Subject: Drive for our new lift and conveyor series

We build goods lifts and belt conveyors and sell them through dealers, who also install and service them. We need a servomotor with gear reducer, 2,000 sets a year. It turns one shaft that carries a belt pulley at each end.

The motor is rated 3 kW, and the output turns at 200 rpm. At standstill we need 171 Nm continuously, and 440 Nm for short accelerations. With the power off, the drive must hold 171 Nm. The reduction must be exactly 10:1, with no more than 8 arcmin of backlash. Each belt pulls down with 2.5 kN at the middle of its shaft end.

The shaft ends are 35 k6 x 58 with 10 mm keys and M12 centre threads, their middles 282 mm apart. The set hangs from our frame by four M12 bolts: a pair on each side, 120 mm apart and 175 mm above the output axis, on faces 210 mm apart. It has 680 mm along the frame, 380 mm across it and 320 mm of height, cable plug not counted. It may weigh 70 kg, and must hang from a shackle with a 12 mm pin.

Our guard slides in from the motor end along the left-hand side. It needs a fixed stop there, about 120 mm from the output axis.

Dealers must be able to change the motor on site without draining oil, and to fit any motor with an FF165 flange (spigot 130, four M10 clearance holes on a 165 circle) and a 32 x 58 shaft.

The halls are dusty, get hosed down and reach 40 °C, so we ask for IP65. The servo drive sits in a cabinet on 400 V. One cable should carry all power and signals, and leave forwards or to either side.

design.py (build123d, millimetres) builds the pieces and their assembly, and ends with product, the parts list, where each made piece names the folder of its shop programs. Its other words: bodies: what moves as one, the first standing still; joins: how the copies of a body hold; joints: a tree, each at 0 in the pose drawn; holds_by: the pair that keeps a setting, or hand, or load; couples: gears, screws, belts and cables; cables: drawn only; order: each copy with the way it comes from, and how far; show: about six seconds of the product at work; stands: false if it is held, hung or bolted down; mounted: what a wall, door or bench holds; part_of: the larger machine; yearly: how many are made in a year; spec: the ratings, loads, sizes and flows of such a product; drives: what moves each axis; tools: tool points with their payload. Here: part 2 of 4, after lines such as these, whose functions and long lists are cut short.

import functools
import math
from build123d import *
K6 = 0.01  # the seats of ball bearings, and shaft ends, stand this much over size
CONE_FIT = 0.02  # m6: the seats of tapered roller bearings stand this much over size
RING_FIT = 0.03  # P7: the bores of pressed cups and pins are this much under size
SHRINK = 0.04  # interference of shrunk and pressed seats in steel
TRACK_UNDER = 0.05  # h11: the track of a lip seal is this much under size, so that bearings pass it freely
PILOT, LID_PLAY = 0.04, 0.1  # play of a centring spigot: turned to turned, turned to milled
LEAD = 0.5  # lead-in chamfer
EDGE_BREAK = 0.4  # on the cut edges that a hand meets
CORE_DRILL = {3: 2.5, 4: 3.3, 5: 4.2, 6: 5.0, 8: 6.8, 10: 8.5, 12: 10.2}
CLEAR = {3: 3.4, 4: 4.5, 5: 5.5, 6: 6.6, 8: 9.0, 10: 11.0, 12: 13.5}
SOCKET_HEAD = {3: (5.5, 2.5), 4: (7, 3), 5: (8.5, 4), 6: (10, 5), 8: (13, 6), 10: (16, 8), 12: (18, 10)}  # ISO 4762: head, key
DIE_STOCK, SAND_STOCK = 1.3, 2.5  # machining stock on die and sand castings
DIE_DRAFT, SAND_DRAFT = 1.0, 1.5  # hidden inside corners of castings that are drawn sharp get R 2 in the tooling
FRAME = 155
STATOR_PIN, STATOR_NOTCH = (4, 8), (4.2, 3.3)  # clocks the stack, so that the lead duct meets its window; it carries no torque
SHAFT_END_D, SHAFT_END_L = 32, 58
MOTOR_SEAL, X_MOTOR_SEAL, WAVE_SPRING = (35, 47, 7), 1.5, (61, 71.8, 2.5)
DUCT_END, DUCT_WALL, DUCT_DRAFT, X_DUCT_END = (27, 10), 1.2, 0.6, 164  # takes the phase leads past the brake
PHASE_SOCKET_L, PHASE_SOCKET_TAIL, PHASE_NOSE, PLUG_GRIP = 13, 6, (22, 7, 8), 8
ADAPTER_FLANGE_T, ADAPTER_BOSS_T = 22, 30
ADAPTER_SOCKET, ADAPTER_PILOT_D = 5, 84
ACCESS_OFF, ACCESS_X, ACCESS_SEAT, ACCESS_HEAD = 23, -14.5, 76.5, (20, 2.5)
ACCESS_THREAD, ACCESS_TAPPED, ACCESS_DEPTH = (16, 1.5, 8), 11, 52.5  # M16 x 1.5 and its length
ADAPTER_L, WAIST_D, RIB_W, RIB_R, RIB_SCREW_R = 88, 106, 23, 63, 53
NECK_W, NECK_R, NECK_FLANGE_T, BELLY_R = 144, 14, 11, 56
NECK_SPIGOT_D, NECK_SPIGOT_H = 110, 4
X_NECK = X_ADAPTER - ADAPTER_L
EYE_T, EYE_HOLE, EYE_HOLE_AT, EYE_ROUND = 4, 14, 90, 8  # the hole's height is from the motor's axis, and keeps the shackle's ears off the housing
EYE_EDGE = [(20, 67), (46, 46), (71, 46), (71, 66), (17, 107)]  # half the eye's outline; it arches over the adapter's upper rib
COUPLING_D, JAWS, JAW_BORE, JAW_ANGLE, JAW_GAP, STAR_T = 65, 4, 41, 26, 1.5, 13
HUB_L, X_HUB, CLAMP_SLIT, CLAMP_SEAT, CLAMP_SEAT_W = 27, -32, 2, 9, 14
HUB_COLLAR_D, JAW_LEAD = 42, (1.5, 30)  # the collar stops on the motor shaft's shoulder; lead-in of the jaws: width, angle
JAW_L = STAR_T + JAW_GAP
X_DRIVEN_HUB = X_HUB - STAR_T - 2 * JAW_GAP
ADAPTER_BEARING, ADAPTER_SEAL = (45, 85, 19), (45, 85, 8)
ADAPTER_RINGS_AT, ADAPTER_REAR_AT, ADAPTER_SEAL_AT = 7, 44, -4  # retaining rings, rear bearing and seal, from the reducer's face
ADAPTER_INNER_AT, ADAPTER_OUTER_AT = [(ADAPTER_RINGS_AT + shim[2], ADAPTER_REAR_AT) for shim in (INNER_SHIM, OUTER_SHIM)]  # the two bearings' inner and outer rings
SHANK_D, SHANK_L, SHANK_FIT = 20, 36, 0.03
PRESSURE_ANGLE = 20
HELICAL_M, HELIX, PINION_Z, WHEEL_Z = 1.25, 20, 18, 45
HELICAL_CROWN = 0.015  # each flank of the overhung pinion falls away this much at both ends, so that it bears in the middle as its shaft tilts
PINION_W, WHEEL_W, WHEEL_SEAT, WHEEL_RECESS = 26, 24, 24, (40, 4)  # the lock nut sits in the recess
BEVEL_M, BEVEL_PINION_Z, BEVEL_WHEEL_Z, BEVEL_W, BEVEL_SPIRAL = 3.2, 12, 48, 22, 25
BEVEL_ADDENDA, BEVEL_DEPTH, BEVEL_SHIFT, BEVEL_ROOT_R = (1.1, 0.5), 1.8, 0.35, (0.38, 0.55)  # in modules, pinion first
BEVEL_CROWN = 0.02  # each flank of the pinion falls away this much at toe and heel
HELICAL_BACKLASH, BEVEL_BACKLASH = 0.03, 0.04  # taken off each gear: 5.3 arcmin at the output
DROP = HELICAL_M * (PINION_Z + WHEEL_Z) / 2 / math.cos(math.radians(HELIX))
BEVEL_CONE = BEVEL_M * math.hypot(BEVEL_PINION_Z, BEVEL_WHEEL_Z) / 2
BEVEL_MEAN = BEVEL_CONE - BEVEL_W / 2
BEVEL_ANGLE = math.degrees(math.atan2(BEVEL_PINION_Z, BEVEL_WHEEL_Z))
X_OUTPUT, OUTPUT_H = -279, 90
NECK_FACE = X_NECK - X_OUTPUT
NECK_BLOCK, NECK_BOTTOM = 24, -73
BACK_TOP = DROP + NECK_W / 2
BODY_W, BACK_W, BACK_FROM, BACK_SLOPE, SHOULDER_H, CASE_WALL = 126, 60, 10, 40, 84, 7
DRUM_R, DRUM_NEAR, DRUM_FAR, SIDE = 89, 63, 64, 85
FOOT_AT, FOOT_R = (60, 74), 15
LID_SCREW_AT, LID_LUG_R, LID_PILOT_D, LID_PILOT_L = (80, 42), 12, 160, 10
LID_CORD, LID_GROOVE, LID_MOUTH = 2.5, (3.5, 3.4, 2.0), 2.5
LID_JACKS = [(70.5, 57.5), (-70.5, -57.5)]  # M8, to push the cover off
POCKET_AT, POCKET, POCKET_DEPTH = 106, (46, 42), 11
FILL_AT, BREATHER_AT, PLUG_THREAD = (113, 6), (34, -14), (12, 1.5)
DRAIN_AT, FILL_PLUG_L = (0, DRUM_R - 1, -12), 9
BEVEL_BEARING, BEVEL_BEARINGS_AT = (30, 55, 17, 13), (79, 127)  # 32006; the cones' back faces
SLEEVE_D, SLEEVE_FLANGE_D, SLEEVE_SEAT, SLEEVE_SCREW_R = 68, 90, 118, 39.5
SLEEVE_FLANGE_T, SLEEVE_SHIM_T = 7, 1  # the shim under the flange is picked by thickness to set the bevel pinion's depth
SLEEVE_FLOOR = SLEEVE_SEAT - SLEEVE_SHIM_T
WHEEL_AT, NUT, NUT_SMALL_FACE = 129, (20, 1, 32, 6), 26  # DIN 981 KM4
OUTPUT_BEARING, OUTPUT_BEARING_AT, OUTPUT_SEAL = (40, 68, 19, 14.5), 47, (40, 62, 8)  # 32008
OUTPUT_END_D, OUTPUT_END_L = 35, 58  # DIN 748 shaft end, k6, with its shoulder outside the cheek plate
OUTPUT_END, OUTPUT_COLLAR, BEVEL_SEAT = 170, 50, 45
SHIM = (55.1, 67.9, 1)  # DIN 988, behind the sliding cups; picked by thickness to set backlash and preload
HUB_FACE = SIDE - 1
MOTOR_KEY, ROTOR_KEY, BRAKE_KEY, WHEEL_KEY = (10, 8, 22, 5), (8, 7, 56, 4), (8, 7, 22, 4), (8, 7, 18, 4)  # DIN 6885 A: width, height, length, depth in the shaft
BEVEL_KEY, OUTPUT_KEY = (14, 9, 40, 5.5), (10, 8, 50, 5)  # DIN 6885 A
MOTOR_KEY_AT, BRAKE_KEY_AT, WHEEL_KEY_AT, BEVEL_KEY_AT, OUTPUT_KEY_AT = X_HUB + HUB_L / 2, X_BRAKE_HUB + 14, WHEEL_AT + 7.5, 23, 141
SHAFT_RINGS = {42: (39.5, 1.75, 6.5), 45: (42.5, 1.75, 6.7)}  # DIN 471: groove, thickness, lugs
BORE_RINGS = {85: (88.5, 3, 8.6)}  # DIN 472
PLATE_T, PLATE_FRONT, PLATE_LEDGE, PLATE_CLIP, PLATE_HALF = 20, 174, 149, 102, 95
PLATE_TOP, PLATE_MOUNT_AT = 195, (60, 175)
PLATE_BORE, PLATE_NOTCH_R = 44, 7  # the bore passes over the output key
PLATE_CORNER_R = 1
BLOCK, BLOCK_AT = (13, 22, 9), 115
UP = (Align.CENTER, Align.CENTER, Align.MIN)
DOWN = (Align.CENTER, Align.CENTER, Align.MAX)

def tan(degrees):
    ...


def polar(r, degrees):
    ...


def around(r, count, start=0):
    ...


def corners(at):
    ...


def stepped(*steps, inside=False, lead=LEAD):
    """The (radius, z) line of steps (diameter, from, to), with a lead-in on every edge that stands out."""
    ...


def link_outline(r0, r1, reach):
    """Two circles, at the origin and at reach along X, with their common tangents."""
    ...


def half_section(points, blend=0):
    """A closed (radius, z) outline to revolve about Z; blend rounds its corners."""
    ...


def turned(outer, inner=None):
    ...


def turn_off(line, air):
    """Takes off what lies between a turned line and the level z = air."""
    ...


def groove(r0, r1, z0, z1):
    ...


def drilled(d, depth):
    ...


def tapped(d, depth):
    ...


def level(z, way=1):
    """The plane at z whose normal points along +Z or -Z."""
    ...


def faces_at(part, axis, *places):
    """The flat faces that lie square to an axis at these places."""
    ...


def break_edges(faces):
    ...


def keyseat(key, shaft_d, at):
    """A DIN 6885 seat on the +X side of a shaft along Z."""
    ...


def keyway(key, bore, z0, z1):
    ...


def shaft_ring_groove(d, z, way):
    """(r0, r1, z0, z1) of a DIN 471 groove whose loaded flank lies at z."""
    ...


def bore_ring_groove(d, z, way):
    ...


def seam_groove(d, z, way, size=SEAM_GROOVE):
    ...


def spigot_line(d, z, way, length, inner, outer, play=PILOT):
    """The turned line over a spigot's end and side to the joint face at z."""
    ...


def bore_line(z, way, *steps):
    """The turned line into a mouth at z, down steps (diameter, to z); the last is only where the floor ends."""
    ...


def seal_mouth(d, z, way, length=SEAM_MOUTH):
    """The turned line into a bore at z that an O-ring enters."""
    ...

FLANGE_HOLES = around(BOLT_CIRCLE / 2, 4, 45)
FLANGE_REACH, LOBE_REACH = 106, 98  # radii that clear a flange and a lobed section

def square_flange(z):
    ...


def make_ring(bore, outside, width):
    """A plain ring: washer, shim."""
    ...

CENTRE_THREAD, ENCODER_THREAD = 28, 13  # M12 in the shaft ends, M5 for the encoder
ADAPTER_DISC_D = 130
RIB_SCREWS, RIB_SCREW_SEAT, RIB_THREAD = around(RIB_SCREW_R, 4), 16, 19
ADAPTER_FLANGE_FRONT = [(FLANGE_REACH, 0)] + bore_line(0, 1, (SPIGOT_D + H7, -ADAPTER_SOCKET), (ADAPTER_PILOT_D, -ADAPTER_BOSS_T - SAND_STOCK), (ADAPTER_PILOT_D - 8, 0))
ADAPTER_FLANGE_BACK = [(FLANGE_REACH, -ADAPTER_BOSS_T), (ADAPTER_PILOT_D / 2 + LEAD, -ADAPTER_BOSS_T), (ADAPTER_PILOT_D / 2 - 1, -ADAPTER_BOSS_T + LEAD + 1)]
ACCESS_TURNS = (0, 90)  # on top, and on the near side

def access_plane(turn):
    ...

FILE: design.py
@functools.cache
def adapter_flange_casting():
    back = -ADAPTER_BOSS_T - SAND_STOCK
    with BuildPart() as casting:
        with Locations(level(SAND_STOCK)):
            Box(2 * FRAME, 2 * FRAME, ADAPTER_FLANGE_T + SAND_STOCK, align=DOWN)
        with Locations(level(-ADAPTER_FLANGE_T, -1)):
            Cone(ADAPTER_DISC_D / 2 + 2, ADAPTER_DISC_D / 2, -back - ADAPTER_FLANGE_T, align=UP)
        for turn in ACCESS_TURNS:
            with BuildSketch(Plane.XZ.rotated((0, 0, turn)).offset(-FRAME / 3)):
                with Locations((-ACCESS_OFF, -ADAPTER_FLANGE_T)):
                    Trapezoid(36, -back - ADAPTER_FLANGE_T, 48, align=(Align.CENTER, Align.MIN), rotation=180)
            extrude(amount=-FRAME / 3)
        extrude(square_flange(SAND_STOCK), back - SAND_STOCK, taper=1.1, mode=Mode.INTERSECT)
        r = ADAPTER_PILOT_D / 2 - SAND_STOCK
        revolve(turned([(r, back), (r - 1.3, SAND_STOCK)]), Axis.Z, mode=Mode.SUBTRACT)
    return casting.part


def make_adapter_flange():
    with BuildPart() as flange:
        add(adapter_flange_casting())
        turn_off(ADAPTER_FLANGE_FRONT, 10)
        turn_off(ADAPTER_FLANGE_BACK, -40)
        with Locations(*FLANGE_HOLES):
            drilled(10, ADAPTER_FLANGE_T)
        with Locations(*RIB_SCREWS):
            drilled(CLEAR[8], ADAPTER_BOSS_T)
            drilled(15, RIB_SCREW_SEAT)
        for turn in ACCESS_TURNS:
            with Locations(access_plane(turn)):
                drilled(ACCESS_THREAD[0], ACCESS_TAPPED)
                drilled(ACCESS_THREAD[0] - ACCESS_THREAD[1], ACCESS_DEPTH)
                Cylinder(ACCESS_HEAD[0] / 2 + 0.5, 3, align=UP, mode=Mode.SUBTRACT)
        break_edges(faces_at(flange, Axis.Z, 0, -ADAPTER_BOSS_T))
    return flange.part


ADAPTER_SHOULDER = ADAPTER_REAR_AT + ADAPTER_BEARING[2]
ADAPTER_PILOT_L = 4
ADAPTER_FRONT = spigot_line(NECK_SPIGOT_D, 0, -1, NECK_SPIGOT_H, 32, FLANGE_REACH)
ADAPTER_BORE = bore_line(-NECK_SPIGOT_H, -1, (ADAPTER_BEARING[1], ADAPTER_SHOULDER), (71, ADAPTER_SHOULDER + 5), (64, 0))
ADAPTER_BACK = spigot_line(ADAPTER_PILOT_D, ADAPTER_L, 1, ADAPTER_PILOT_L, 29, RIB_R + 3)
ADAPTER_ROOM = bore_line(ADAPTER_L + ADAPTER_PILOT_L, 1, (72, ADAPTER_SHOULDER + 4), (64, 0))
BOLT_PAD_D, BOLT_PAD_H, WAIST_BLEND = 20, 0.8, 3
ADAPTER_RING_GROOVE = bore_ring_groove(ADAPTER_BEARING[1], ADAPTER_RINGS_AT - BORE_RINGS[ADAPTER_BEARING[1]][1], 1)
ADAPTER_CORE = [(40, -NECK_SPIGOT_H - SAND_STOCK), (39.5, ADAPTER_SHOULDER - 7), (33, ADAPTER_SHOULDER - 2), (32.5, ADAPTER_L + ADAPTER_PILOT_L + SAND_STOCK)]


@functools.cache
def adapter_body_blank():
    """The adapter body's outside as cast."""
    back = NECK_FLANGE_T - BOLT_PAD_H
    with BuildPart() as blank:
        with BuildSketch(level(-SAND_STOCK)) as foot:
            RectangleRounded(NECK_W, NECK_W, NECK_R)
            with Locations((0, -DROP)):
                Circle(BELLY_R)  # closes the helical wheel's chamber
            fillet([v for v in foot.vertices() if abs(v.Y + NECK_W / 2) < 0.1 and abs(v.X) < BELLY_R], 8)
        extrude(amount=back + SAND_STOCK, taper=SAND_DRAFT)
        with BuildSketch(level(back)) as waist:
            Circle(WAIST_D / 2)
            Rectangle(2 * RIB_R, RIB_W)
            Rectangle(RIB_W, 2 * RIB_R)
            fillet(waist.vertices().filter_by(lambda v: min(abs(v.X), abs(v.Y)) > 1), 3)
        extrude(amount=ADAPTER_L - back + SAND_STOCK, taper=1.05)
        fillet(blank.edges().filter_by_position(Axis.Z, back - 0.1, back + 0.1).filter_by(lambda e: math.hypot((e @ 0.5).X, (e @ 0.5).Y) < RIB_R + 3), WAIST_BLEND)
        with Locations(level(back)), Locations(*FLANGE_HOLES):
            Cone(BOLT_PAD_D / 2, BOLT_PAD_D / 2 - 0.5, BOLT_PAD_H + SAND_STOCK, align=UP)
        with Locations(level(-SAND_STOCK, -1)):
            Cone(NECK_SPIGOT_D / 2 + SAND_STOCK + 0.5, NECK_SPIGOT_D / 2 + SAND_STOCK, NECK_SPIGOT_H, align=UP)
        with Locations(level(ADAPTER_L + SAND_STOCK)):
            Cone(ADAPTER_PILOT_D / 2 + SAND_STOCK + 0.5, ADAPTER_PILOT_D / 2 + SAND_STOCK, ADAPTER_PILOT_L, align=UP)
    return blank.part


def make_adapter_body():
    with BuildPart() as body:
        add(adapter_body_blank())
        revolve(turned(ADAPTER_CORE), Axis.Z, mode=Mode.SUBTRACT)
        turn_off(ADAPTER_FRONT, -20)
        turn_off(ADAPTER_BORE, -20)
        turn_off(ADAPTER_BACK, ADAPTER_L + 20)
        turn_off(ADAPTER_ROOM, ADAPTER_L + 20)
        groove(*ADAPTER_RING_GROOVE)
        with Locations(level(NECK_FLANGE_T)), Locations(*FLANGE_HOLES):
            Cylinder(BOLT_PAD_D / 2 + 1, 5, align=UP, mode=Mode.SUBTRACT)
            drilled(CLEAR[10], NECK_FLANGE_T)
        with Locations(level(ADAPTER_L)), Locations(*RIB_SCREWS):
            tapped(8, RIB_THREAD)
        break_edges(faces_at(body, Axis.Z, 0, NECK_FLANGE_T, ADAPTER_L))
    return body.part


def eye_outline():
    """A plate across both upper adapter bolts; the origin is the motor's axis."""
    with BuildSketch() as outline:
        Polygon(*EYE_EDGE, *[(-x, y) for x, y in EYE_EDGE[::-1]], align=None)
        fillet(outline.vertices(), EYE_ROUND)
    return outline.sketch


def make_lifting_eye():
    with BuildPart() as eye:
        extrude(eye_outline(), EYE_T)
        with Locations(level(EYE_T)):
            with Locations(*FLANGE_HOLES[:2]):
                drilled(CLEAR[10], EYE_T)
            with Locations((0, EYE_HOLE_AT)):
                drilled(EYE_HOLE, EYE_T)
    return eye.part


def sectors(z, r0, r1, angle, count, start):
    """Jaws or legs: ring sectors of that angle, the first about the direction start."""
    with BuildSketch(Plane.XY.offset(z)) as fan:
        with PolarLocations(0, count, start):
            Polygon(polar(r0 / 2, -angle / 2), polar(2 * r1, -angle / 2), polar(2 * r1, angle / 2), polar(r0 / 2, angle / 2), align=None)
        Circle(r1, mode=Mode.INTERSECT)
        Circle(r0, mode=Mode.SUBTRACT)
    return fan.sketch


def jaw_lead_ins(z, way, start):
    """Bevels both flanks of each jaw at its tip, which lies at z and points that way."""
    width, angle = JAW_LEAD
    for k in range(JAWS):
        for side in (1, -1):
            turn = start + 360 * k / JAWS + side * JAW_ANGLE / 2
            with BuildSketch(Plane((*polar(JAW_BORE / 2 - 1, turn), z), x_dir=(*polar(1, turn + 90), 0), z_dir=(*polar(1, turn), 0))) as wedge:
                Polygon(*[(0, 0), (-side * width, 0), (0, -way * width / tan(angle))][:: side * way], align=None)
            extrude(wedge.sketch, (COUPLING_D - JAW_BORE) / 2 + 2, dir=(*polar(1, turn), 0), mode=Mode.SUBTRACT)


HUB_JAWS_AT, DRIVEN_JAWS_AT, HUB_END = 180 / JAWS, 0, -X_HUB
HUB_OUTER = stepped((COUPLING_D, -JAW_L, HUB_L), (HUB_COLLAR_D, HUB_L, HUB_END))
HUB_INNER = stepped((JAW_BORE, -JAW_L, 0), (SHAFT_END_D + 0.03, 0, HUB_END), inside=True, lead=0.3)
CLAMP_AT = (-ACCESS_OFF, CLAMP_SEAT, ACCESS_X - X_HUB)


def make_clamp_hub():
    with BuildPart() as hub:
        revolve(turned(HUB_OUTER, HUB_INNER), Axis.Z)
        extrude(sectors(0, JAW_BORE / 2 - 1, COUPLING_D, 360 / JAWS - JAW_ANGLE, JAWS, DRIVEN_JAWS_AT), -JAW_L, mode=Mode.SUBTRACT)
        jaw_lead_ins(-JAW_L, -1, HUB_JAWS_AT)
        keyway(MOTOR_KEY, SHAFT_END_D, 0, HUB_END)
        Box(COUPLING_D, CLAMP_SLIT, HUB_END, align=(Align.MAX, Align.CENTER, Align.MIN), mode=Mode.SUBTRACT)
        with BuildSketch(Plane(CLAMP_AT, x_dir=(1, 0, 0), z_dir=(0, 1, 0))):
            SlotCenterPoint((-CLAMP_SEAT_W / 2, 0), (0, 0), CLAMP_SEAT_W)
        extrude(amount=COUPLING_D / 2, mode=Mode.SUBTRACT)
        with Locations(Plane(CLAMP_AT, z_dir=(0, 1, 0))):
            drilled(CLEAR[8], CLAMP_SEAT)
            drilled(8, COUPLING_D)
    return hub.part


def make_star():
    with BuildPart() as star:
        extrude(sectors(0, JAW_BORE / 2 - 2, COUPLING_D / 2, 180 / JAWS - JAW_ANGLE + 0.2, 2 * JAWS, 90 / JAWS), STAR_T)
        chamfer(star.edges().filter_by(GeomType.LINE).filter_by(Plane.XY), 1)
        Cylinder(JAW_BORE / 2 - 0.3, STAR_T, align=UP)
        Cylinder(SHAFT_END_D / 2 + 1, STAR_T, align=UP, mode=Mode.SUBTRACT)
    return star.part


DRIVEN_FACE, ADAPTER_NOSE = X_DRIVEN_HUB - X_NECK, WHEEL_AT + (WHEEL_W + PINION_W) / 2 - NECK_FACE
# The front bearing's seat is ground to its nominal size: the pinion's shank swells it by 0.013, to k6.
ADAPTER_TRACK_END, ADAPTER_SEAT_END = ADAPTER_SEAL_AT + ADAPTER_SEAL[2], ADAPTER_OUTER_AT[0] + ADAPTER_BEARING[2] + 1
ADAPTER_SHAFT_STEPS = [(ADAPTER_SEAL[0] - TRACK_UNDER, ADAPTER_NOSE, ADAPTER_TRACK_END), (ADAPTER_BEARING[0], ADAPTER_TRACK_END, ADAPTER_SEAT_END), (ADAPTER_BEARING[0] - 0.2, ADAPTER_SEAT_END, ADAPTER_REAR_AT - 1),
                       (ADAPTER_BEARING[0] + K6, ADAPTER_REAR_AT - 1, ADAPTER_SHOULDER), (52, ADAPTER_SHOULDER, ADAPTER_SHOULDER + 1.5), (COUPLING_D, ADAPTER_SHOULDER + 1.5, DRIVEN_FACE + JAW_L)]
ADAPTER_SHAFT_GROOVE = shaft_ring_groove(ADAPTER_BEARING[0], ADAPTER_RINGS_AT - SHAFT_RINGS[ADAPTER_BEARING[0]][1], 1)
ADAPTER_SHAFT_RECESS = bore_line(DRIVEN_FACE + JAW_L, 1, (JAW_BORE, DRIVEN_FACE), (SHAFT_END_D + 2, -SHAFT_END_L - 2 - X_NECK), (0, 0))
SHANK_BORE = bore_line(ADAPTER_NOSE, -1, (SHANK_D, ADAPTER_NOSE + SHANK_L + 2), (0, 0))


def make_adapter_shaft():
    with BuildPart() as shaft:
        revolve(turned(stepped(*ADAPTER_SHAFT_STEPS)), Axis.Z)
        turn_off(ADAPTER_SHAFT_RECESS, ADAPTER_L + 5)
        turn_off(SHANK_BORE, ADAPTER_NOSE - 5)
        groove(*ADAPTER_SHAFT_GROOVE)
        extrude(sectors(DRIVEN_FACE, JAW_BORE / 2 - 1, COUPLING_D, 360 / JAWS - JAW_ANGLE, JAWS, HUB_JAWS_AT), JAW_L, mode=Mode.SUBTRACT)
        jaw_lead_ins(DRIVEN_FACE + JAW_L, 1, DRIVEN_JAWS_AT)
    return shaft.part


INNER_SPACER = (ADAPTER_BEARING[0] + 0.2, 52, ADAPTER_REAR_AT - ADAPTER_INNER_AT[0] - ADAPTER_BEARING[2])  # bore, outside, length
OUTER_SPACER = (78, ADAPTER_BEARING[1] - 0.2, ADAPTER_REAR_AT - ADAPTER_OUTER_AT[0] - ADAPTER_BEARING[2])  # picked longer than the inner one by the bearings' own end play, so that they stand back to back
PINION_SPACER = (BEVEL_BEARING[0] + 0.2, 36, BEVEL_BEARINGS_AT[1] - BEVEL_BEARINGS_AT[0] - 2 * BEVEL_BEARING[2])  # picked by length for the preload, so that the nut goes tight; the rear cone slides off it by hand


def spacer_lines(size):
    bore, outside, length = size
    return stepped((outside, 0, length)), stepped((bore, 0, length), inside=True)


def spacer(size):
    with BuildPart() as ring:
        revolve(turned(*spacer_lines(size)), Axis.Z)
    return ring.part


def make_inner_spacer():
    return spacer(INNER_SPACER)


def make_outer_spacer():
    return spacer(OUTER_SPACER)


def make_pinion_spacer():
    return spacer(PINION_SPACER)


# ================================================================ gears
def helical_pitch_d(teeth):
    return HELICAL_M * teeth / math.cos(math.radians(HELIX))


def helical_lead(teeth):
    return math.pi * helical_pitch_d(teeth) / tan(HELIX)


def helical_section(teeth, turn, z=0, relief=0):
    """Involute teeth at the level z; the first is turned that far from +X, and relief comes off each flank."""
    r = helical_pitch_d(teeth) / 2
    pressure = math.atan(tan(PRESSURE_ANGLE) / math.cos(math.radians(HELIX)))
    base, root, tip = r * math.cos(pressure), r - 1.25 * HELICAL_M, r + HELICAL_M
    involute = lambda radius: math.tan(a := math.acos(min(base / radius, 1))) - a
    half = lambda radius: math.degrees(math.pi / 2 / teeth - HELICAL_BACKLASH / 2 / r - relief / base + involute(r) - involute(radius))
    start = max(base, root)
    radii = [start + (tip - start) * (k / 5) ** 1.5 for k in range(6)]
    with BuildSketch(level(z)) as section:
        with BuildLine():
            for k in range(teeth):
                at, after = 360 * k / teeth + turn, 360 * (k + 1) / teeth + turn
                for side in (-1, 1):
                    Spline([polar(radius, at + side * half(radius)) for radius in radii])
                    if start > root:
                        Line(polar(root, at + side * half(start)), polar(start, at + side * half(start)))
                ThreePointArc(polar(tip, at - half(tip)), polar(tip, at), polar(tip, at + half(tip)))
                ThreePointArc(polar(root, at + half(start)), polar(root, (at + after) / 2), polar(root, after - half(start)))
        make_face()
    return section.sketch.face()


def helical_teeth(teeth, width, hand, crown=0):
    """Teeth from z = 0 to width; halfway up, one points along +X. hand: 1 is right-handed."""
    twist = hand * 360 * width / helical_lead(teeth)
    if crown:
        return Solid.make_loft([helical_section(teeth, twist * (k / 6 - 0.5), width * k / 6, crown * (k / 3 - 1) ** 2).outer_wire() for k in range(7)])
    return Solid.extrude_linear_with_rotation(helical_section(teeth, -twist / 2), (0, 0, 0), (0, 0, width), twist)


PINION_SHANK = [((SHANK_D + SHANK_FIT) / 2, PINION_W)] + stepped((SHANK_D + SHANK_FIT, PINION_W, PINION_W + SHANK_L), lead=1)[2:]


def make_helical_pinion():
    with BuildPart() as pinion:
        add(helical_teeth(PINION_Z, PINION_W, 1, HELICAL_CROWN))
        revolve(turned(PINION_SHANK), Axis.Z)
    return pinion.part


WHEEL_HUB = (36, BEVEL_BEARINGS_AT[1] - WHEEL_AT)  # bears on the rear cone
WHEEL_HUB_END = WHEEL_W - WHEEL_RECESS[1]
WHEEL_INNER = stepped((WHEEL_SEAT, WHEEL_HUB[1], WHEEL_HUB_END), (WHEEL_RECESS[0], WHEEL_HUB_END, WHEEL_W), inside=True)


def make_helical_wheel():
    with BuildPart() as wheel:
        add(helical_teeth(WHEEL_Z, WHEEL_W, -1))
        Cylinder(WHEEL_HUB[0] / 2, -WHEEL_HUB[1], align=DOWN)
        revolve(turned(WHEEL_INNER), Axis.Z, mode=Mode.SUBTRACT)
        keyway(WHEEL_KEY, WHEEL_SEAT, WHEEL_HUB[1], WHEEL_HUB_END)
    return wheel.part


BEVEL_PINION = (BEVEL_PINION_Z, BEVEL_ANGLE, BEVEL_ADDENDA[0], BEVEL_SHIFT, 90, 1, BEVEL_CROWN, BEVEL_ROOT_R[0])  # teeth, pitch angle, addendum, shift, first gap, hand, crown, root
BEVEL_WHEEL = (BEVEL_WHEEL_Z, 90 - BEVEL_ANGLE, BEVEL_ADDENDA[1], -BEVEL_SHIFT, 180 / BEVEL_WHEEL_Z, -1, 0, BEVEL_ROOT_R[1])


def bevel_tip(gear, distance):
    """(radius, z) of the tip cone at a distance from the apex."""
    height = gear[2] * BEVEL_M * distance / BEVEL_CONE
    return polar(distance, 90 - gear[1])[0] + polar(height, gear[1])[0], polar(distance, 90 - gear[1])[1] - polar(height, gear[1])[1]


def bevel_gap_plane(gear, distance):
    """Square to the pitch line of the gap over +X: x runs across the gap and y up the tooth."""
    along = Vector(polar(1, 90 - gear[1])[0], 0, polar(1, 90 - gear[1])[1])
    return Plane(along * distance, x_dir=(0, -1, 0), z_dir=along)


def bevel_flank(gear, count=7):
    """A spherical involute flank as (across, up) at the outer end, from the root to above the tip."""
    teeth, pitch, addendum, shift = gear[:4]
    pitch = math.radians(pitch)
    base = math.asin(math.sin(pitch) * math.cos(math.radians(PRESSURE_ANGLE)))
    involute = lambda cone: math.acos(math.cos(cone) / math.cos(base)) / math.sin(base) - math.acos(math.tan(base) / math.tan(cone)) if cone > base else 0
    half_tooth = (math.pi / 2 + 2 * shift * tan(PRESSURE_ANGLE) - BEVEL_BACKLASH / BEVEL_M) / teeth
    plane, points = bevel_gap_plane(gear, BEVEL_CONE), []
    for k in range(count):
        cone = pitch + math.atan((addendum - BEVEL_DEPTH + (BEVEL_DEPTH + 0.15) * k / (count - 1)) * BEVEL_M / BEVEL_CONE)
        turn = math.pi / teeth - half_tooth - involute(pitch) + involute(cone)
        ray = Vector(math.sin(cone) * math.cos(turn), -math.sin(cone) * math.sin(turn), math.cos(cone))
        point = plane.to_local_coords(ray * (BEVEL_CONE / ray.dot(plane.z_dir)))
        points.append((point.X, point.Y))
    return points


def bevel_gap_line(gear, count):
    """Points at even steps round a gap at the outer end: down one flank, over the rounded root and up the other."""
    flank = bevel_flank(gear, 11)
    other = [(-x, y) for x, y in flank]
    with BuildSketch() as section:
        with BuildLine():
            Spline(flank)
            Line(flank[-1], other[-1])
            Spline(other[::-1])
            Line(other[0], flank[0])
        make_face()
        fillet(section.vertices().group_by(Axis.Y)[0], gear[7] * BEVEL_M)
    line = Wire(section.edges().sort_by(Axis.Y)[:-1])
    points = [tuple(line @ (k / (count - 1)))[:2] for k in range(count)]
    return points if points[0][0] > 0 else points[::-1]


def bevel_twist(gear, distance):
    """Degrees by which a gap has wound round the axis; it crosses the cone's lines at the spiral angle all along."""
    return gear[5] * math.degrees(tan(BEVEL_SPIRAL) * math.log(distance / BEVEL_MEAN) / math.sin(math.radians(gear[1])))


def bevel_point(gear, point, distance):
    """Where a point of the gap's line lies at a distance from the apex."""
    crown = gear[6] * (2 * (distance - BEVEL_MEAN) / BEVEL_W) ** 2
    across, (along, out) = point[0] + crown * math.tanh(2 * point[0]), polar(1, gear[1])
    ray, z = complex(BEVEL_CONE * out + point[1] * along, -across), BEVEL_CONE * along - point[1] * out
    size = distance / math.hypot(abs(ray), z)
    ray *= size * complex(*polar(1, bevel_twist(gear, distance)))
    return ray.real, ray.imag, z * size


BEVEL_CUT = (BEVEL_CONE - BEVEL_W - 3, BEVEL_CONE + 3)


def bevel_gap_section(gear, line, distance):
    """The gap, cut square to the cone's line at that distance, and closed above the tips."""
    plane, points = Plane(Rot(0, 0, bevel_twist(gear, distance)) * bevel_gap_plane(gear, distance).location), []
    for point in line:
        reach = distance
        for _ in range(6):
            reach *= distance / Vector(bevel_point(gear, point, reach)).dot(plane.z_dir)
        points.append(Vector(bevel_point(gear, point, reach)).project_to_plane(plane))
    lid = [points[-1], points[-1] + plane.y_dir * 1.5, points[0] + plane.y_dir * 1.5, points[0]]
    return Wire([Edge.make_spline(points, parameters=list(range(len(points)))), *(Edge.make_line(a, b) for a, b in zip(lid, lid[1:]))])


def cut_bevel_gaps(gear):
    line = bevel_gap_line(gear, 41)
    gap = Solid.make_loft([bevel_gap_section(gear, line, BEVEL_CUT[0] + (BEVEL_CUT[1] - BEVEL_CUT[0]) * k / 6) for k in range(7)])
    with PolarLocations(0, gear[0], gear[4]):
        add(gap, mode=Mode.SUBTRACT)


BEVEL_TOE, BEVEL_HEEL = bevel_tip(BEVEL_PINION, BEVEL_CONE - BEVEL_W), bevel_tip(BEVEL_PINION, BEVEL_CONE)
NUT_AT, CENTRE_HOLE, BEVEL_SHOULDER, BEVEL_SEAT_END = WHEEL_AT + WHEEL_HUB_END, 5, BEVEL_BEARINGS_AT[0], BEVEL_BEARINGS_AT[0] + BEVEL_BEARING[2] + 1
BEVEL_SHAFT_STEPS = [(BEVEL_BEARING[0] + CONE_FIT, BEVEL_SHOULDER, BEVEL_SEAT_END), (BEVEL_BEARING[0] - 0.01, BEVEL_SEAT_END, BEVEL_BEARINGS_AT[1] - 1),
                     (WHEEL_SEAT + SHRINK, BEVEL_BEARINGS_AT[1] - 1, NUT_AT - 2), (NUT[0], NUT_AT - 2, NUT_AT + NUT[3] + 1)]  # m6 and h6 for the cones


def bevel_shaft_line(steps=BEVEL_SHAFT_STEPS):
    return [BEVEL_TOE, BEVEL_HEEL, (BEVEL_HEEL[0], BEVEL_HEEL[1] + 1), (19, BEVEL_SHOULDER), (steps[0][0] / 2, BEVEL_SHOULDER), *stepped(*steps, lead=0.7)[2:]]


def make_bevel_pinion_shaft():
    """The origin is the apex of the pitch cone."""
    with BuildPart() as shaft:
        revolve(turned(bevel_shaft_line()), Axis.Z)
        cut_bevel_gaps(BEVEL_PINION)
        with Locations(level(BEVEL_SHAFT_STEPS[-1][2])):
            Cone(0, CENTRE_HOLE / 2, CENTRE_HOLE / 2 / tan(30), align=DOWN, mode=Mode.SUBTRACT)
        keyseat(WHEEL_KEY, WHEEL_SEAT, WHEEL_KEY_AT)
    return shaft.part


CROWN_TOE, CROWN_HEEL = bevel_tip(BEVEL_WHEEL, BEVEL_CONE - BEVEL_W), bevel_tip(BEVEL_WHEEL, BEVEL_CONE)
BEVEL_HUB_L, BEVEL_RIM_BACK, BEVEL_WEB, FORGE_STOCK = OUTPUT_BEARING_AT, 32, 21, 1.5
BEVEL_FORGING = [(0, -FORGE_STOCK), (31, -FORGE_STOCK), (34, BEVEL_WEB), (53, BEVEL_WEB), (55.5, CROWN_TOE[1] - 2 * FORGE_STOCK), (CROWN_HEEL[0] + FORGE_STOCK + 0.5, CROWN_HEEL[1] - 2 * FORGE_STOCK + 0.5),
                 (CROWN_HEEL[0] + FORGE_STOCK + 2.5, BEVEL_RIM_BACK + FORGE_STOCK), (37, BEVEL_RIM_BACK + FORGE_STOCK), (35, BEVEL_HUB_L + FORGE_STOCK), (0, BEVEL_HUB_L + FORGE_STOCK)]
BEVEL_WHEEL_FACE = [(CROWN_TOE[0] - 2, CROWN_TOE[1] * (1 - 2 / CROWN_TOE[0])), CROWN_HEEL, (CROWN_HEEL[0], BEVEL_RIM_BACK + 3), (CROWN_HEEL[0] + 8, BEVEL_RIM_BACK + 3)]
BEVEL_WHEEL_BACK = [(0, BEVEL_HUB_L), (32.5, BEVEL_HUB_L), (33, BEVEL_HUB_L - LEAD), (33, BEVEL_RIM_BACK + 2), (35, BEVEL_RIM_BACK), (CROWN_HEEL[0] + 8, BEVEL_RIM_BACK)]
BEVEL_WHEEL_BORE = stepped((BEVEL_SEAT, 0, BEVEL_HUB_L), inside=True, lead=1)


@functools.cache
def bevel_wheel_forging():
    with BuildPart() as forging:
        with BuildSketch(Plane.XZ) as section:
            Polygon(*BEVEL_FORGING, align=None)
            fillet([v for v in section.vertices() if v.X > 0 and abs(v.Y - BEVEL_WEB) < 0.1 or abs(v.X - 37) < 0.1], 4)
            fillet([v for v in section.vertices() if any(math.dist((v.X, v.Y), BEVEL_FORGING[k]) < 0.1 for k in (1, 4, 5, 8))], 2)
        revolve(axis=Axis.Z)
    return forging.part


def make_bevel_wheel():
    """The origin is the apex of the pitch cone."""
    with BuildPart() as wheel:
        add(bevel_wheel_forging())
        turn_off([(0, 0), (40, 0)], -10)
        turn_off(BEVEL_WHEEL_FACE, -10)
        turn_off(BEVEL_WHEEL_BACK, BEVEL_HUB_L + 10)
        revolve(turned(BEVEL_WHEEL_BORE), Axis.Z, mode=Mode.SUBTRACT)
        keyway(BEVEL_KEY, BEVEL_SEAT, 0, BEVEL_HUB_L)
        cut_bevel_gaps(BEVEL_WHEEL)
    return wheel.part


# ================================================================ reducer
CUP_SEATS = (BEVEL_BEARINGS_AT[0] + BEVEL_BEARING[2] - SLEEVE_SEAT, BEVEL_BEARINGS_AT[1] - BEVEL_BEARING[2] - SLEEVE_SEAT)
SLEEVE_NOSE, SLEEVE_BACK = CUP_SEATS[0] - BEVEL_BEARING[3], SLEEVE_FLANGE_T
SLEEVE_OUTER = stepped((SLEEVE_D - 0.02, SLEEVE_NOSE, 0), (SLEEVE_FLANGE_D, 0, SLEEVE_BACK))
SLEEVE_INNER = stepped((BEVEL_BEARING[1] - RING_FIT, SLEEVE_NOSE, CUP_SEATS[0]), (49, *CUP_SEATS), (BEVEL_BEARING[1] - RING_FIT, CUP_SEATS[1], SLEEVE_BACK), inside=True)
SLEEVE_SCREWS, SLEEVE_JACKS, SLEEVE_THREAD = around(SLEEVE_SCREW_R, 4, 45), around(SLEEVE_SCREW_R, 2), 14
OILWAY_W, OILWAY_FLOOR, OILWAY_END, OIL_HOLE = 8, SLEEVE_D / 2 - 3, -1, 6  # along the underside: feeds the bearings, and joins the helical stage's oil to the sump


def make_bearing_sleeve():
    with BuildPart() as sleeve:
        revolve(turned(SLEEVE_OUTER, SLEEVE_INNER), Axis.Z)
        with Locations(level(SLEEVE_BACK)), Locations(*SLEEVE_SCREWS):
            drilled(CLEAR[6], SLEEVE_BACK)
        with Locations(level(SLEEVE_BACK)), Locations(*SLEEVE_JACKS):
            drilled(6, SLEEVE_BACK)
        with BuildSketch(Plane((0, -OILWAY_FLOOR, OILWAY_END - OILWAY_W / 2), x_dir=(0, 0, 1), z_dir=(0, -1, 0))):
            SlotCenterPoint((SLEEVE_NOSE / 2, 0), (0, 0), OILWAY_W)
        extrude(amount=OILWAY_W, mode=Mode.SUBTRACT)
        with Locations(Plane((0, -OILWAY_FLOOR, sum(CUP_SEATS) / 2), z_dir=(0, -1, 0))):
            drilled(OIL_HOLE, OILWAY_W)
        with Locations((0, -OILWAY_FLOOR - OIL_HOLE / 2 - 0.5, SLEEVE_BACK)):
            drilled(OIL_HOLE, SLEEVE_BACK - OILWAY_END + OILWAY_W / 2)
    return sleeve.part


SLEEVE_SHIM_BORE, SLEEVE_SHIM_D = SLEEVE_D + 0.4, SLEEVE_FLANGE_D


def make_sleeve_shim():
    with BuildPart() as shim:
        add(make_ring(SLEEVE_SHIM_BORE, SLEEVE_SHIM_D, SLEEVE_SHIM_T))
        with Locations(level(SLEEVE_SHIM_T)), Locations(*SLEEVE_SCREWS):
            drilled(CLEAR[6], SLEEVE_SHIM_T)
    return shim.part


CUP_BACK, OUTPUT_SHOULDER = OUTPUT_BEARING_AT + OUTPUT_BEARING[2], OUTPUT_END - OUTPUT_END_L
CUP_FLOOR = CUP_BACK + SHIM[2]
OUTPUT_STEPS = [(OUTPUT_END_D + K6, -OUTPUT_END, -OUTPUT_SHOULDER), (OUTPUT_SEAL[0] - TRACK_UNDER, -OUTPUT_SHOULDER, -CUP_FLOOR), (OUTPUT_BEARING[0] + CONE_FIT, -CUP_FLOOR, -BEVEL_HUB_L),
                (OUTPUT_COLLAR, -BEVEL_HUB_L, 0), (BEVEL_SEAT + SHRINK, 0, BEVEL_HUB_L - 1),
                (OUTPUT_BEARING[0] + CONE_FIT, BEVEL_HUB_L - 1, CUP_FLOOR), (OUTPUT_SEAL[0] - TRACK_UNDER, CUP_FLOOR, OUTPUT_SHOULDER), (OUTPUT_END_D + K6, OUTPUT_SHOULDER, OUTPUT_END)]


def make_output_shaft():
    with BuildPart() as shaft:
        revolve(turned(stepped(*OUTPUT_STEPS, lead=0.8)), Axis.Z)
        keyseat(BEVEL_KEY, BEVEL_SEAT, BEVEL_KEY_AT)
        for way in (1, -1):
            keyseat(OUTPUT_KEY, OUTPUT_END_D, way * OUTPUT_KEY_AT)
            with Locations(level(way * OUTPUT_END, way)):
                tapped(12, CENTRE_THREAD)
    return shaft.part

# The gear housing is drawn lying on its near side: X toward the motor, Y down, Z along the output shaft to the far side.
FEET, LID_SCREWS = corners(FOOT_AT), corners(LID_SCREW_AT)
HOLD_DOWN = LID_SCREWS[1:3]  # drilled through, to screw the casting down for its second side
HUB_D, HUB_INSIDE, HUB_THROUGH = 90, OUTPUT_BEARING_AT - 1, 59
SLEEVE_WALL, SLEEVE_BOSS_D, SLEEVE_BOSS_END, SLEEVE_ROOM_D = 102, 90, 85, SLEEVE_FLANGE_D + 2
FOOT_THREAD, LID_THREAD, NECK_THREAD, PLUG_SEAT_D, PLUG_DEPTH = 24, 18, 18, 20, 24
LID_BORE_L = LID_PILOT_L + 9
LID_BOSS_D, LID_BOSS_L = 17, 26  # keep the cover's threads out of the oil
FILL_SEAT, BREATHER_SEAT = BACK_TOP - POCKET_DEPTH - 1.5, BACK_TOP - 2
NECK_BOLTS = [(x, y + DROP) for x, y in FLANGE_HOLES]


def neck_plane(x):
    """Square to the motor, through the bevel pinion's axis: x across to the far side, y up."""
    return Plane((x, 0, 0), x_dir=(0, 0, 1), z_dir=(1, 0, 0))


def top_plane(at, height):
    return Plane((at[0], -height, at[1]), x_dir=(1, 0, 0), z_dir=(0, -1, 0))


def drum_outline(z, inset=0):
    """The wheel chamber with a lug at each corner for a foot screw and a cover screw."""
    lug = link_outline(FOOT_R - inset, LID_LUG_R - inset, math.dist(FOOT_AT, LID_SCREW_AT))
    with BuildSketch(level(z)) as outline:
        Circle(DRUM_R - inset)
        for foot, screw in zip(FEET, LID_SCREWS):
            with Locations(foot):
                add(lug, rotation=math.degrees(math.atan2(screw[1] - foot[1], screw[0] - foot[0])))
        fillet(outline.vertices().filter_by(lambda v: abs(math.hypot(v.X, v.Y) - DRUM_R + inset) < 0.01 and abs(v.Y) > 1), 5)
    return outline.sketch


def neck_section(x, half, top, bottom, top_half, shoulder, low, blend):
    """A section across the neck, crowned from the parting for draft."""
    side = [(top_half, top - top_half * tan(SAND_DRAFT)), (half, shoulder), (half, bottom + low), (half - low, bottom + (half - low) * tan(SAND_DRAFT))]
    with BuildSketch(neck_plane(x)) as section:
        Polygon((0, top), *[(-a, b) for a, b in side], (0, bottom), *side[::-1], align=None)
        fillet([v for v in section.vertices() if abs(v.X) > 1], blend)
    return section.sketch


@functools.cache
def gear_housing_blank():
    """The gear housing's outside as cast."""
    face, half = NECK_FACE + SAND_STOCK, NECK_W / 2
    with BuildPart() as blank:
        extrude(neck_section(BACK_FROM - 40, BODY_W / 2, BACK_TOP, NECK_BOTTOM, BACK_W / 2, SHOULDER_H, 14, 8), NECK_FACE - BACK_FROM + 30)
        for side in (1, -1):
            split(bisect_by=Plane((BACK_FROM, -BACK_TOP, 0), z_dir=(*polar(1, -90 - BACK_SLOPE), side * tan(SAND_DRAFT))), keep=Keep.BOTTOM)
        with BuildPart(mode=Mode.PRIVATE) as block:
            with BuildSketch(neck_plane(face + 1)) as section:
                fall = half * tan(SAND_DRAFT) / 2
                Polygon((0, BACK_TOP + fall), (-half, BACK_TOP - fall), (-half, NECK_BOTTOM + fall), (0, NECK_BOTTOM - fall), (half, NECK_BOTTOM + fall), (half, BACK_TOP - fall), align=None)
                fillet([v for v in section.vertices() if abs(v.X) > 1 and v.Y > 0], NECK_R)
                fillet([v for v in section.vertices() if abs(v.X) > half - 1 and v.Y < 0], 2 * NECK_R)
            extrude(amount=-NECK_BLOCK - 6)
            with BuildSketch(Plane.XZ):
                Polygon((face + fall, 0), (face - fall, half), (NECK_FACE - NECK_BLOCK + fall, half), (NECK_FACE - NECK_BLOCK - fall, 0), (NECK_FACE - NECK_BLOCK + fall, -half), (face - fall, -half), align=None)
            extrude(amount=2 * BACK_TOP, both=True, mode=Mode.INTERSECT)
        add(block.part)
        extrude(drum_outline(0), DRUM_FAR + SAND_STOCK, taper=1.05)
        mirror(extrude(drum_outline(0), DRUM_NEAR + 1, taper=1.05, mode=Mode.PRIVATE), Plane.XY)
        with Locations(level(-DRUM_NEAR + 2, -1)):
            Cone(HUB_D / 2 + 2, HUB_D / 2, HUB_FACE + SAND_STOCK - DRUM_NEAR + 2, align=UP)
            with Locations(*FEET):
                Cone(FOOT_R - 2, FOOT_R - 3, SIDE + SAND_STOCK - DRUM_NEAR + 2, align=UP)
    return blank.part


@functools.cache
def gear_housing_room():
    """The oil room, as its core forms it."""
    drum = LID_PILOT_D / 2
    with BuildPart() as room:
        extrude(neck_section(0, BODY_W / 2 - CASE_WALL, BACK_TOP - POCKET_DEPTH - CASE_WALL - 2, NECK_BOTTOM + CASE_WALL, BACK_W / 2 + 4, SHOULDER_H - 9, 14, 8), SLEEVE_WALL)
        with Locations(neck_plane(SLEEVE_BOSS_END)):
            Cone(SLEEVE_BOSS_D / 2 - 2, SLEEVE_BOSS_D / 2 + 3, SLEEVE_WALL - SLEEVE_BOSS_END, align=UP, mode=Mode.SUBTRACT)
        with Locations(FEET[0], FEET[3]):
            Cylinder(FOOT_R - 2, NECK_W, mode=Mode.SUBTRACT)
        with Locations(level(DRUM_FAR - LID_BOSS_L)), Locations(LID_SCREWS[0], LID_SCREWS[3]):
            Cone(LID_BOSS_D / 2 - 1, LID_BOSS_D / 2, LID_BOSS_L, align=UP, mode=Mode.SUBTRACT)
        revolve(half_section([(0, -DRUM_NEAR + CASE_WALL), (drum + 1, -DRUM_NEAR + CASE_WALL), (drum + 1, DRUM_FAR - LID_PILOT_L - 10), (drum - SAND_STOCK, DRUM_FAR - LID_PILOT_L - 4),
                              (drum - SAND_STOCK, DRUM_FAR + 10), (0, DRUM_FAR + 10)], 4), Axis.Z)
        with Locations(level(-DRUM_NEAR)):
            Cone(HUB_D / 2 + 2, HUB_D / 2 - 2, DRUM_NEAR - HUB_INSIDE + SAND_STOCK, align=UP, mode=Mode.SUBTRACT)
        with Locations(level(-SIDE - 10)):
            Cylinder(HUB_THROUGH / 2 - SAND_STOCK, SIDE, align=UP)
        with Locations(level(-CUP_FLOOR + SAND_STOCK)):
            Cylinder(OUTPUT_BEARING[1] / 2 - SAND_STOCK, SIDE, align=UP)
        with BuildSketch(neck_plane(SLEEVE_FLOOR + SAND_STOCK)):
            Circle(SLEEVE_ROOM_D / 2 - SAND_STOCK)
            with Locations((0, DROP)):
                Circle(NECK_SPIGOT_D / 2 - SAND_STOCK)
        extrude(amount=NECK_FACE - SLEEVE_FLOOR + 5)
        with BuildSketch(neck_plane(SLEEVE_BOSS_END - 10)):
            Circle(SLEEVE_D / 2 - SAND_STOCK)
            with Locations((0, DROP + 27)):
                Circle(17)  # lets oil and air pass the wall
        extrude(amount=SLEEVE_FLOOR - SLEEVE_BOSS_END + 20)
    return room.part


@functools.cache
def gear_housing_pocket():
    """The recess in the housing's back, with the ramp that stands in it."""
    with BuildPart() as pocket:
        with BuildSketch(top_plane((POCKET_AT, 0), BACK_TOP + 1)):
            RectangleRounded(*POCKET, 7)
        extrude(amount=-POCKET_DEPTH - 1, taper=12)
        with BuildSketch():
            start = POCKET_AT - POCKET[0] / 2
            Polygon((start - 1, -BACK_TOP), (start + 17, -BACK_TOP + POCKET_DEPTH), (start - 1, -BACK_TOP + POCKET_DEPTH), align=None)
        extrude(amount=4, both=True, mode=Mode.SUBTRACT)
    return pocket.part


def make_gear_housing():
    with BuildPart() as housing:
        add(gear_housing_blank())
        add([gear_housing_room(), gear_housing_pocket()], mode=Mode.SUBTRACT)
        with Locations(level(DRUM_FAR)):
            Cylinder(DRUM_R + 25, 10, align=UP, mode=Mode.SUBTRACT)
            with Locations(*FEET):
                tapped(12, FOOT_THREAD)
            with Locations(*LID_SCREWS):
                tapped(8, LID_THREAD)
            with Locations(*HOLD_DOWN):
                drilled(CORE_DRILL[8], 2 * SIDE)
        turn_off([*seal_mouth(LID_PILOT_D, DRUM_FAR, 1, LID_MOUTH), (LID_PILOT_D / 2, DRUM_FAR - LID_BORE_L), (0, DRUM_FAR - LID_BORE_L)], DRUM_FAR + 5)
        turn_off([(HUB_D / 2 + 3, -HUB_INSIDE)] + bore_line(-HUB_INSIDE, 1, (OUTPUT_BEARING[1], -CUP_FLOOR), (0, 0)), 0)
        turn_off([(HUB_D / 2 + 5, -HUB_FACE)] + bore_line(-HUB_FACE, -1, (OUTPUT_SEAL[1], -HUB_FACE + OUTPUT_SEAL[2]), (0, 0)), -SIDE - 10)
        Cylinder(HUB_THROUGH / 2, SIDE, align=DOWN, mode=Mode.SUBTRACT)
        with Locations(level(-SIDE, -1)), Locations(*FEET):
            Cylinder(FOOT_R, 10, align=UP, mode=Mode.SUBTRACT)
            tapped(12, FOOT_THREAD)
        with Locations(neck_plane(NECK_FACE)):
            Box(2 * NECK_W, 2 * NECK_W, 10, align=UP, mode=Mode.SUBTRACT)
            drilled(SLEEVE_ROOM_D, NECK_FACE - SLEEVE_FLOOR)
            drilled(SLEEVE_D, NECK_FACE - SLEEVE_BOSS_END + 1)
            with Locations((0, DROP)):
                drilled(NECK_SPIGOT_D, NECK_SPIGOT_H + 2)
                Cone(NECK_SPIGOT_D / 2, NECK_SPIGOT_D / 2 + LEAD, LEAD, align=DOWN, mode=Mode.SUBTRACT)
            with Locations(*NECK_BOLTS):
                tapped(10, NECK_THREAD)
        with Locations(neck_plane(SLEEVE_FLOOR)):
            Cone(SLEEVE_D / 2, SLEEVE_D / 2 + LEAD, LEAD, align=DOWN, mode=Mode.SUBTRACT)
            with Locations(*SLEEVE_SCREWS):
                tapped(6, SLEEVE_THREAD)
        for at, seat in ((FILL_AT, FILL_SEAT), (BREATHER_AT, BREATHER_SEAT)):
            with Locations(top_plane(at, seat)):
                Cylinder(PLUG_SEAT_D / 2, 20, align=UP, mode=Mode.SUBTRACT)
                drilled(PLUG_THREAD[0], PLUG_DEPTH)
        with Locations(Plane(DRAIN_AT, z_dir=(0, 1, 0))):
            Cylinder(PLUG_THREAD[0] / 2, 2 * CASE_WALL + 6, mode=Mode.SUBTRACT)
        break_edges(faces_at(housing, Axis.Z, DRUM_FAR, -HUB_FACE, -SIDE) + faces_at(housing, Axis.X, NECK_FACE))
    return housing.part


LID_T, LID_WEB, LID_SCREW_SEAT = SIDE - DRUM_FAR, 10, 11
LID_HUB_END, LID_CUP_BACK = HUB_INSIDE + 2 - DRUM_FAR, CUP_FLOOR - DRUM_FAR
LID_REACH = math.hypot(*FOOT_AT) + FOOT_R + 3
LID_INSIDE = spigot_line(LID_PILOT_D, 0, -1, LID_PILOT_L, 68, LID_REACH, LID_PLAY)
LID_BEARING_BORE = [(HUB_D / 2, LID_HUB_END)] + bore_line(LID_HUB_END, -1, (OUTPUT_BEARING[1], LID_CUP_BACK), (HUB_THROUGH, LID_T - OUTPUT_SEAL[2]), (HUB_THROUGH - 8, 0))
LID_OUTSIDE = [(LID_REACH, LID_T), (HUB_D / 2 + 8, LID_T), (HUB_D / 2 + 7, LID_T - 1)] + bore_line(LID_T - 1, 1, (OUTPUT_SEAL[1], LID_T - 1 - OUTPUT_SEAL[2]), (HUB_THROUGH - 8, 0))
LID_SEAM_GROOVE = seam_groove(LID_PILOT_D, 0, -1, LID_GROOVE)


@functools.cache
def output_cover_casting():
    s = SAND_STOCK
    with BuildPart() as casting:
        mirror(extrude(drum_outline(-s, 1), LID_T + 2 * s, taper=SAND_DRAFT, mode=Mode.PRIVATE), level(LID_T / 2))
        revolve(half_section([(0, -s), (LID_PILOT_D / 2 + s + 0.5, -s), (LID_PILOT_D / 2 + s, -LID_PILOT_L - s), (0, -LID_PILOT_L - s)]), Axis.Z)
        with Locations(level(0)):
            Cylinder(HUB_D / 2 + 2, s - LID_HUB_END, align=DOWN)
        revolve(half_section([(45, LID_T - LID_WEB), (70, LID_T - LID_WEB), (72, -28), (43, -28)], 4), Axis.Z, mode=Mode.SUBTRACT)
        bore, through = OUTPUT_BEARING[1] / 2 - s, HUB_THROUGH / 2 - s
        revolve(turned([(bore, LID_HUB_END - s), (bore - 0.7, LID_CUP_BACK - s), (through, LID_CUP_BACK - s), (through - 0.8, LID_T + s)]), Axis.Z, mode=Mode.SUBTRACT)
    return casting.part


def make_output_cover():
    with BuildPart() as cover:
        add(output_cover_casting())
        turn_off(LID_INSIDE, -40)
        turn_off(LID_BEARING_BORE, -40)
        turn_off(LID_OUTSIDE, LID_T + 10)
        groove(*LID_SEAM_GROOVE)
        with Locations(level(LID_T)):
            with Locations(*FEET):
                drilled(CLEAR[12], LID_T)
            with Locations(*LID_SCREWS):
                drilled(CLEAR[8], LID_T)
                drilled(15, LID_T - LID_SCREW_SEAT)
            with Locations(*LID_JACKS):
                drilled(8, LID_T)
    return cover.part


# ================================================================ cheek plates: X toward the motor, Y down, Z to the far side
PLATE_MOUNTS = [(side * PLATE_MOUNT_AT[0], -PLATE_MOUNT_AT[1]) for side in (1, -1)]
BLOCK_SCREW_AT, BLOCK_THREAD = (BLOCK_AT, -PLATE_LEDGE + BLOCK[1] / 2), 13


def plate_outline():
    with BuildSketch() as outline:
        Polygon((-PLATE_HALF, OUTPUT_H), (-PLATE_HALF, -PLATE_TOP), (PLATE_HALF, -PLATE_TOP), (PLATE_HALF, -PLATE_LEDGE), (PLATE_FRONT, -PLATE_LEDGE),
                (PLATE_FRONT, OUTPUT_H - PLATE_CLIP), (PLATE_FRONT - PLATE_CLIP, OUTPUT_H), align=None)
        notch, *outer = outline.vertices().sort_by_distance((PLATE_HALF, -PLATE_LEDGE, 0))
        fillet(notch, PLATE_NOTCH_R)
        fillet([outline.vertices().sort_by_distance(corner)[0] for corner in outer], PLATE_CORNER_R)
    return outline.sketch


def make_far_plate():
    with BuildPart() as plate:
        extrude(plate_outline(), PLATE_T)
        with Locations(level(PLATE_T)):
            drilled(PLATE_BORE, PLATE_T)
            with Locations(*FEET, *PLATE_MOUNTS):
                drilled(CLEAR[12], PLATE_T)
        chamfer([edge for face in faces_at(plate, Axis.Z, 0, PLATE_T) for edge in face.edges()], EDGE_BREAK)
    return plate.part


def make_near_plate():
    with BuildPart() as plate:
        add(make_far_plate())
        with Locations((*BLOCK_SCREW_AT, PLATE_T)):
            tapped(5, BLOCK_THREAD)
    return plate.part


BLOCK_SEAT, BLOCK_SEAT_D = 3.5, 10


def make_stop_block():
    with BuildPart() as block:
        Box(*BLOCK, align=UP)
        with Locations(level(BLOCK[2])):
            drilled(CLEAR[5], BLOCK[2])
            drilled(BLOCK_SEAT_D, BLOCK[2] - BLOCK_SEAT)
    return block.part


# ================================================================ bought parts
def make_cap_screw(d, length):
    head, key = SOCKET_HEAD[d]
    c = min(0.12 * d, 0.6)
    with BuildPart() as screw:
        revolve(turned([(d / 2 - c, -length), (d / 2, c - length), (d / 2, 0), (head / 2, 0), (head / 2, 0.9 * d), (head / 2 - 0.09 * d, d)]), Axis.Z)
        with BuildSketch(level(d)):
            RegularPolygon(key / 2, 6, major_radius=False)
        extrude(amount=-0.55 * d, mode=Mode.SUBTRACT)
    return screw.part


def make_hex_head(d, length, flats, height):
    with BuildPart() as bolt:
        with BuildSketch():
            RegularPolygon(flats / 2, 6, major_radius=False)
        extrude(amount=height)
        revolve(turned([(flats / 2, 0), (0.6 * flats, 0.08 * flats), (0.6 * flats, height - 0.08 * flats), (flats / 2, height)]), Axis.Z, mode=Mode.INTERSECT)
        revolve(turned([(d / 2 - 0.6, -length), (d / 2, 0.6 - length), (d / 2, 0)]), Axis.Z)
    return bolt.part


def make_breather():
    with BuildPart() as breather:
        add(make_hex_head(PLUG_THREAD[0], 10, 17, 5))
        revolve(turned([(4, 5), (4, 7), (6.5, 7), (6.5, 12), (5, 13.5)]), Axis.Z)
    return breather.part


def make_access_plug():
    (head, thick), r, length = ACCESS_HEAD, ACCESS_THREAD[0] / 2, ACCESS_THREAD[2]
    with BuildPart() as plug:
        revolve(half_section([(0, thick), (head / 2 - 0.6, thick), (head / 2, thick - 0.6), (head / 2, 0), (r, 0), (r, 0.8 - length), (r - 0.8, -length), (r - 2.5, -length), (r - 2.5, -1), (0, -1)]), Axis.Z)
        with Locations(level(thick)):
            Box(10, 1.6, 1.5, align=DOWN, mode=Mode.SUBTRACT)
    return plug.part


def make_stator_pin():
    with BuildPart() as pin:
        revolve(turned(stepped((STATOR_PIN[0], 0, STATOR_PIN[1]), lead=0.4)), Axis.Z)
    return pin.part


def keyed_nose(width, height, length, play=0.0):
    """A plug's nose, from z = 0 down; one corner is clipped, so that it goes in one way only. With play: the socket's mouth."""
    with BuildPart() as nose:
        with BuildSketch() as section:
            Rectangle(width + play, height + play)
            chamfer(section.vertices().sort_by_distance((width, height, 0))[0], 0.4 * height)
            fillet(section.vertices(), height / 5)
        extrude(amount=-length)
        if not play:
            chamfer(nose.edges().group_by(Axis.Z)[0], 0.3)
    return nose.part


def make_phase_socket():
    """Its tail sits in the lead duct, whose end is z = 0."""
    with BuildPart() as socket:
        with BuildSketch():
            SlotOverall(*DUCT_END)
        extrude(amount=PHASE_SOCKET_L)
        chamfer(socket.edges().group_by(Axis.Z)[-1], 0.7)
        with BuildSketch():
            SlotOverall(*[size - 2 * DUCT_WALL - 0.05 for size in DUCT_END])
        extrude(amount=-PHASE_SOCKET_TAIL)
        with Locations(level(PHASE_SOCKET_L)):
            add(keyed_nose(*PHASE_NOSE, 0.1), mode=Mode.SUBTRACT)
    return socket.part


def make_lead_plug(width, height, length):
    """z = 0 is the mouth of its socket."""
    with BuildPart() as plug:
        with BuildSketch():
            RectangleRounded(width + 2, height + 2, 1.5)
        extrude(amount=PLUG_GRIP)
        add(keyed_nose(width, height, length))
    return plug.part


def make_drain_plug():
    with BuildPart() as plug:
        revolve(turned(stepped((PLUG_THREAD[0], -10, 0))), Axis.Z)
        with BuildSketch():
            RegularPolygon(3, 6, major_radius=False)
        extrude(amount=-5, mode=Mode.SUBTRACT)
    return plug.part


def make_ball_bearing(size, inner, floats=False):
    """Only its balls hold the outer ring of a bearing that floats; they are drawn as one ring on the inner race."""
    bore, outside, width = size
    split, pitch_r, ball_r = bore + 0.36 * (outside - bore), (bore + outside) / 4, 0.14 * (outside - bore)
    with BuildPart() as ring:
        if inner:
            Cylinder(split / 2, width, align=UP)
            Cylinder(bore / 2, width, align=UP, mode=Mode.SUBTRACT)
        else:
            revolve(turned(stepped((outside, 0, width), lead=0.3), [(split / 2 + 0.3, 0), (split / 2 + 0.3, width)]), Axis.Z)
        if floats:
            with Locations((0, 0, width / 2)):
                Torus(pitch_r, ball_r + (0 if inner else 0.1), mode=Mode.ADD if inner else Mode.SUBTRACT)
    return ring.part


def make_taper_bearing(size, cone):
    """z = 0 is the cone's back face; the cup's back face lies at the full width."""
    bore, outside, width, cup = size
    large, small = outside / 2 - 1.5, outside / 2 - 1.5 - cup * tan(15)
    with BuildPart() as ring:
        if cone:
            rib = bore / 2 + 0.45 * (outside - bore) / 2 + 1
            revolve(half_section([(bore / 2, 0), (rib, 0), (rib, 2), (large - 0.1, width - cup), (small - 0.1 + tan(15), width - 1), (bore / 2 + 3, width - 1), (bore / 2 + 3, width), (bore / 2, width)]), Axis.Z)
        else:
            revolve(half_section([(large, width - cup), (outside / 2, width - cup), (outside / 2, width - 0.5), (outside / 2 - 0.5, width), (small, width)]), Axis.Z)
    return ring.part


def make_lip_seal(size):
    """DIN 3760: its back lies on z = 0, and it opens toward +Z."""
    r, outside, width = size[0] / 2, size[1] / 2, size[2]
    with BuildPart() as seal:
        revolve(half_section([(r + 0.6, 0), (outside, 0), (outside, width - 0.5), (outside - 0.5, width), (outside - 1.5, width), (outside - 1.5, 1.5), (r + 2.2, 1.5), (r + 2.2, width - 1),
                              (r + 0.6, width - 1), (r - 0.2, width - 2), (r + 0.6, width - 3.5)]), Axis.Z)
    return seal.part


def make_retaining_ring(d, internal):
    root, t, lug = (BORE_RINGS if internal else SHAFT_RINGS)[d]
    way, band = -1 if internal else 1, 2 + 0.06 * d
    rims = [(-way * 0.27 * band, root / 2 + way * 0.73 * band), (0, root / 2)]  # the band narrows toward the lugs
    eyes = [polar(root / 2 + way * 0.6 * lug, side * math.degrees((0.05 * d + 0.45 * lug) / (root / 2 + way * 0.6 * lug))) for side in (1, -1)]
    with BuildPart() as ring:
        with BuildSketch():
            for (x, r), mode in zip(rims[::way], (Mode.ADD, Mode.SUBTRACT)):
                with Locations((x, 0)):
                    Circle(r, mode=mode)
            Rectangle(d, 0.1 * d, align=(Align.MIN, Align.CENTER), mode=Mode.SUBTRACT)
            with Locations(*eyes):
                Circle(0.4 * lug)
                Circle(0.19 * lug, mode=Mode.SUBTRACT)
        extrude(amount=t)
    return ring.part


def make_o_ring(bore, cord):
    with BuildPart() as ring:
        Torus((bore + cord) / 2, cord / 2)
    return ring.part


def make_wave_spring():
    """A slit ring of four waves, as pressed; free, it stands 4.5 high."""
    bore, outside, height = WAVE_SPRING
    strip = 0.6
    with BuildPart() as spring:
        for turn in range(0, 350, 15):
            with BuildSketch(Plane.XZ.rotated((0, 0, turn))):
                with Locations(((bore + outside) / 4, strip / 2 + (height - strip) * math.sin(math.radians(2 * turn)) ** 2)):
                    Rectangle((outside - bore) / 2, strip)
        loft(ruled=True)
    return spring.part
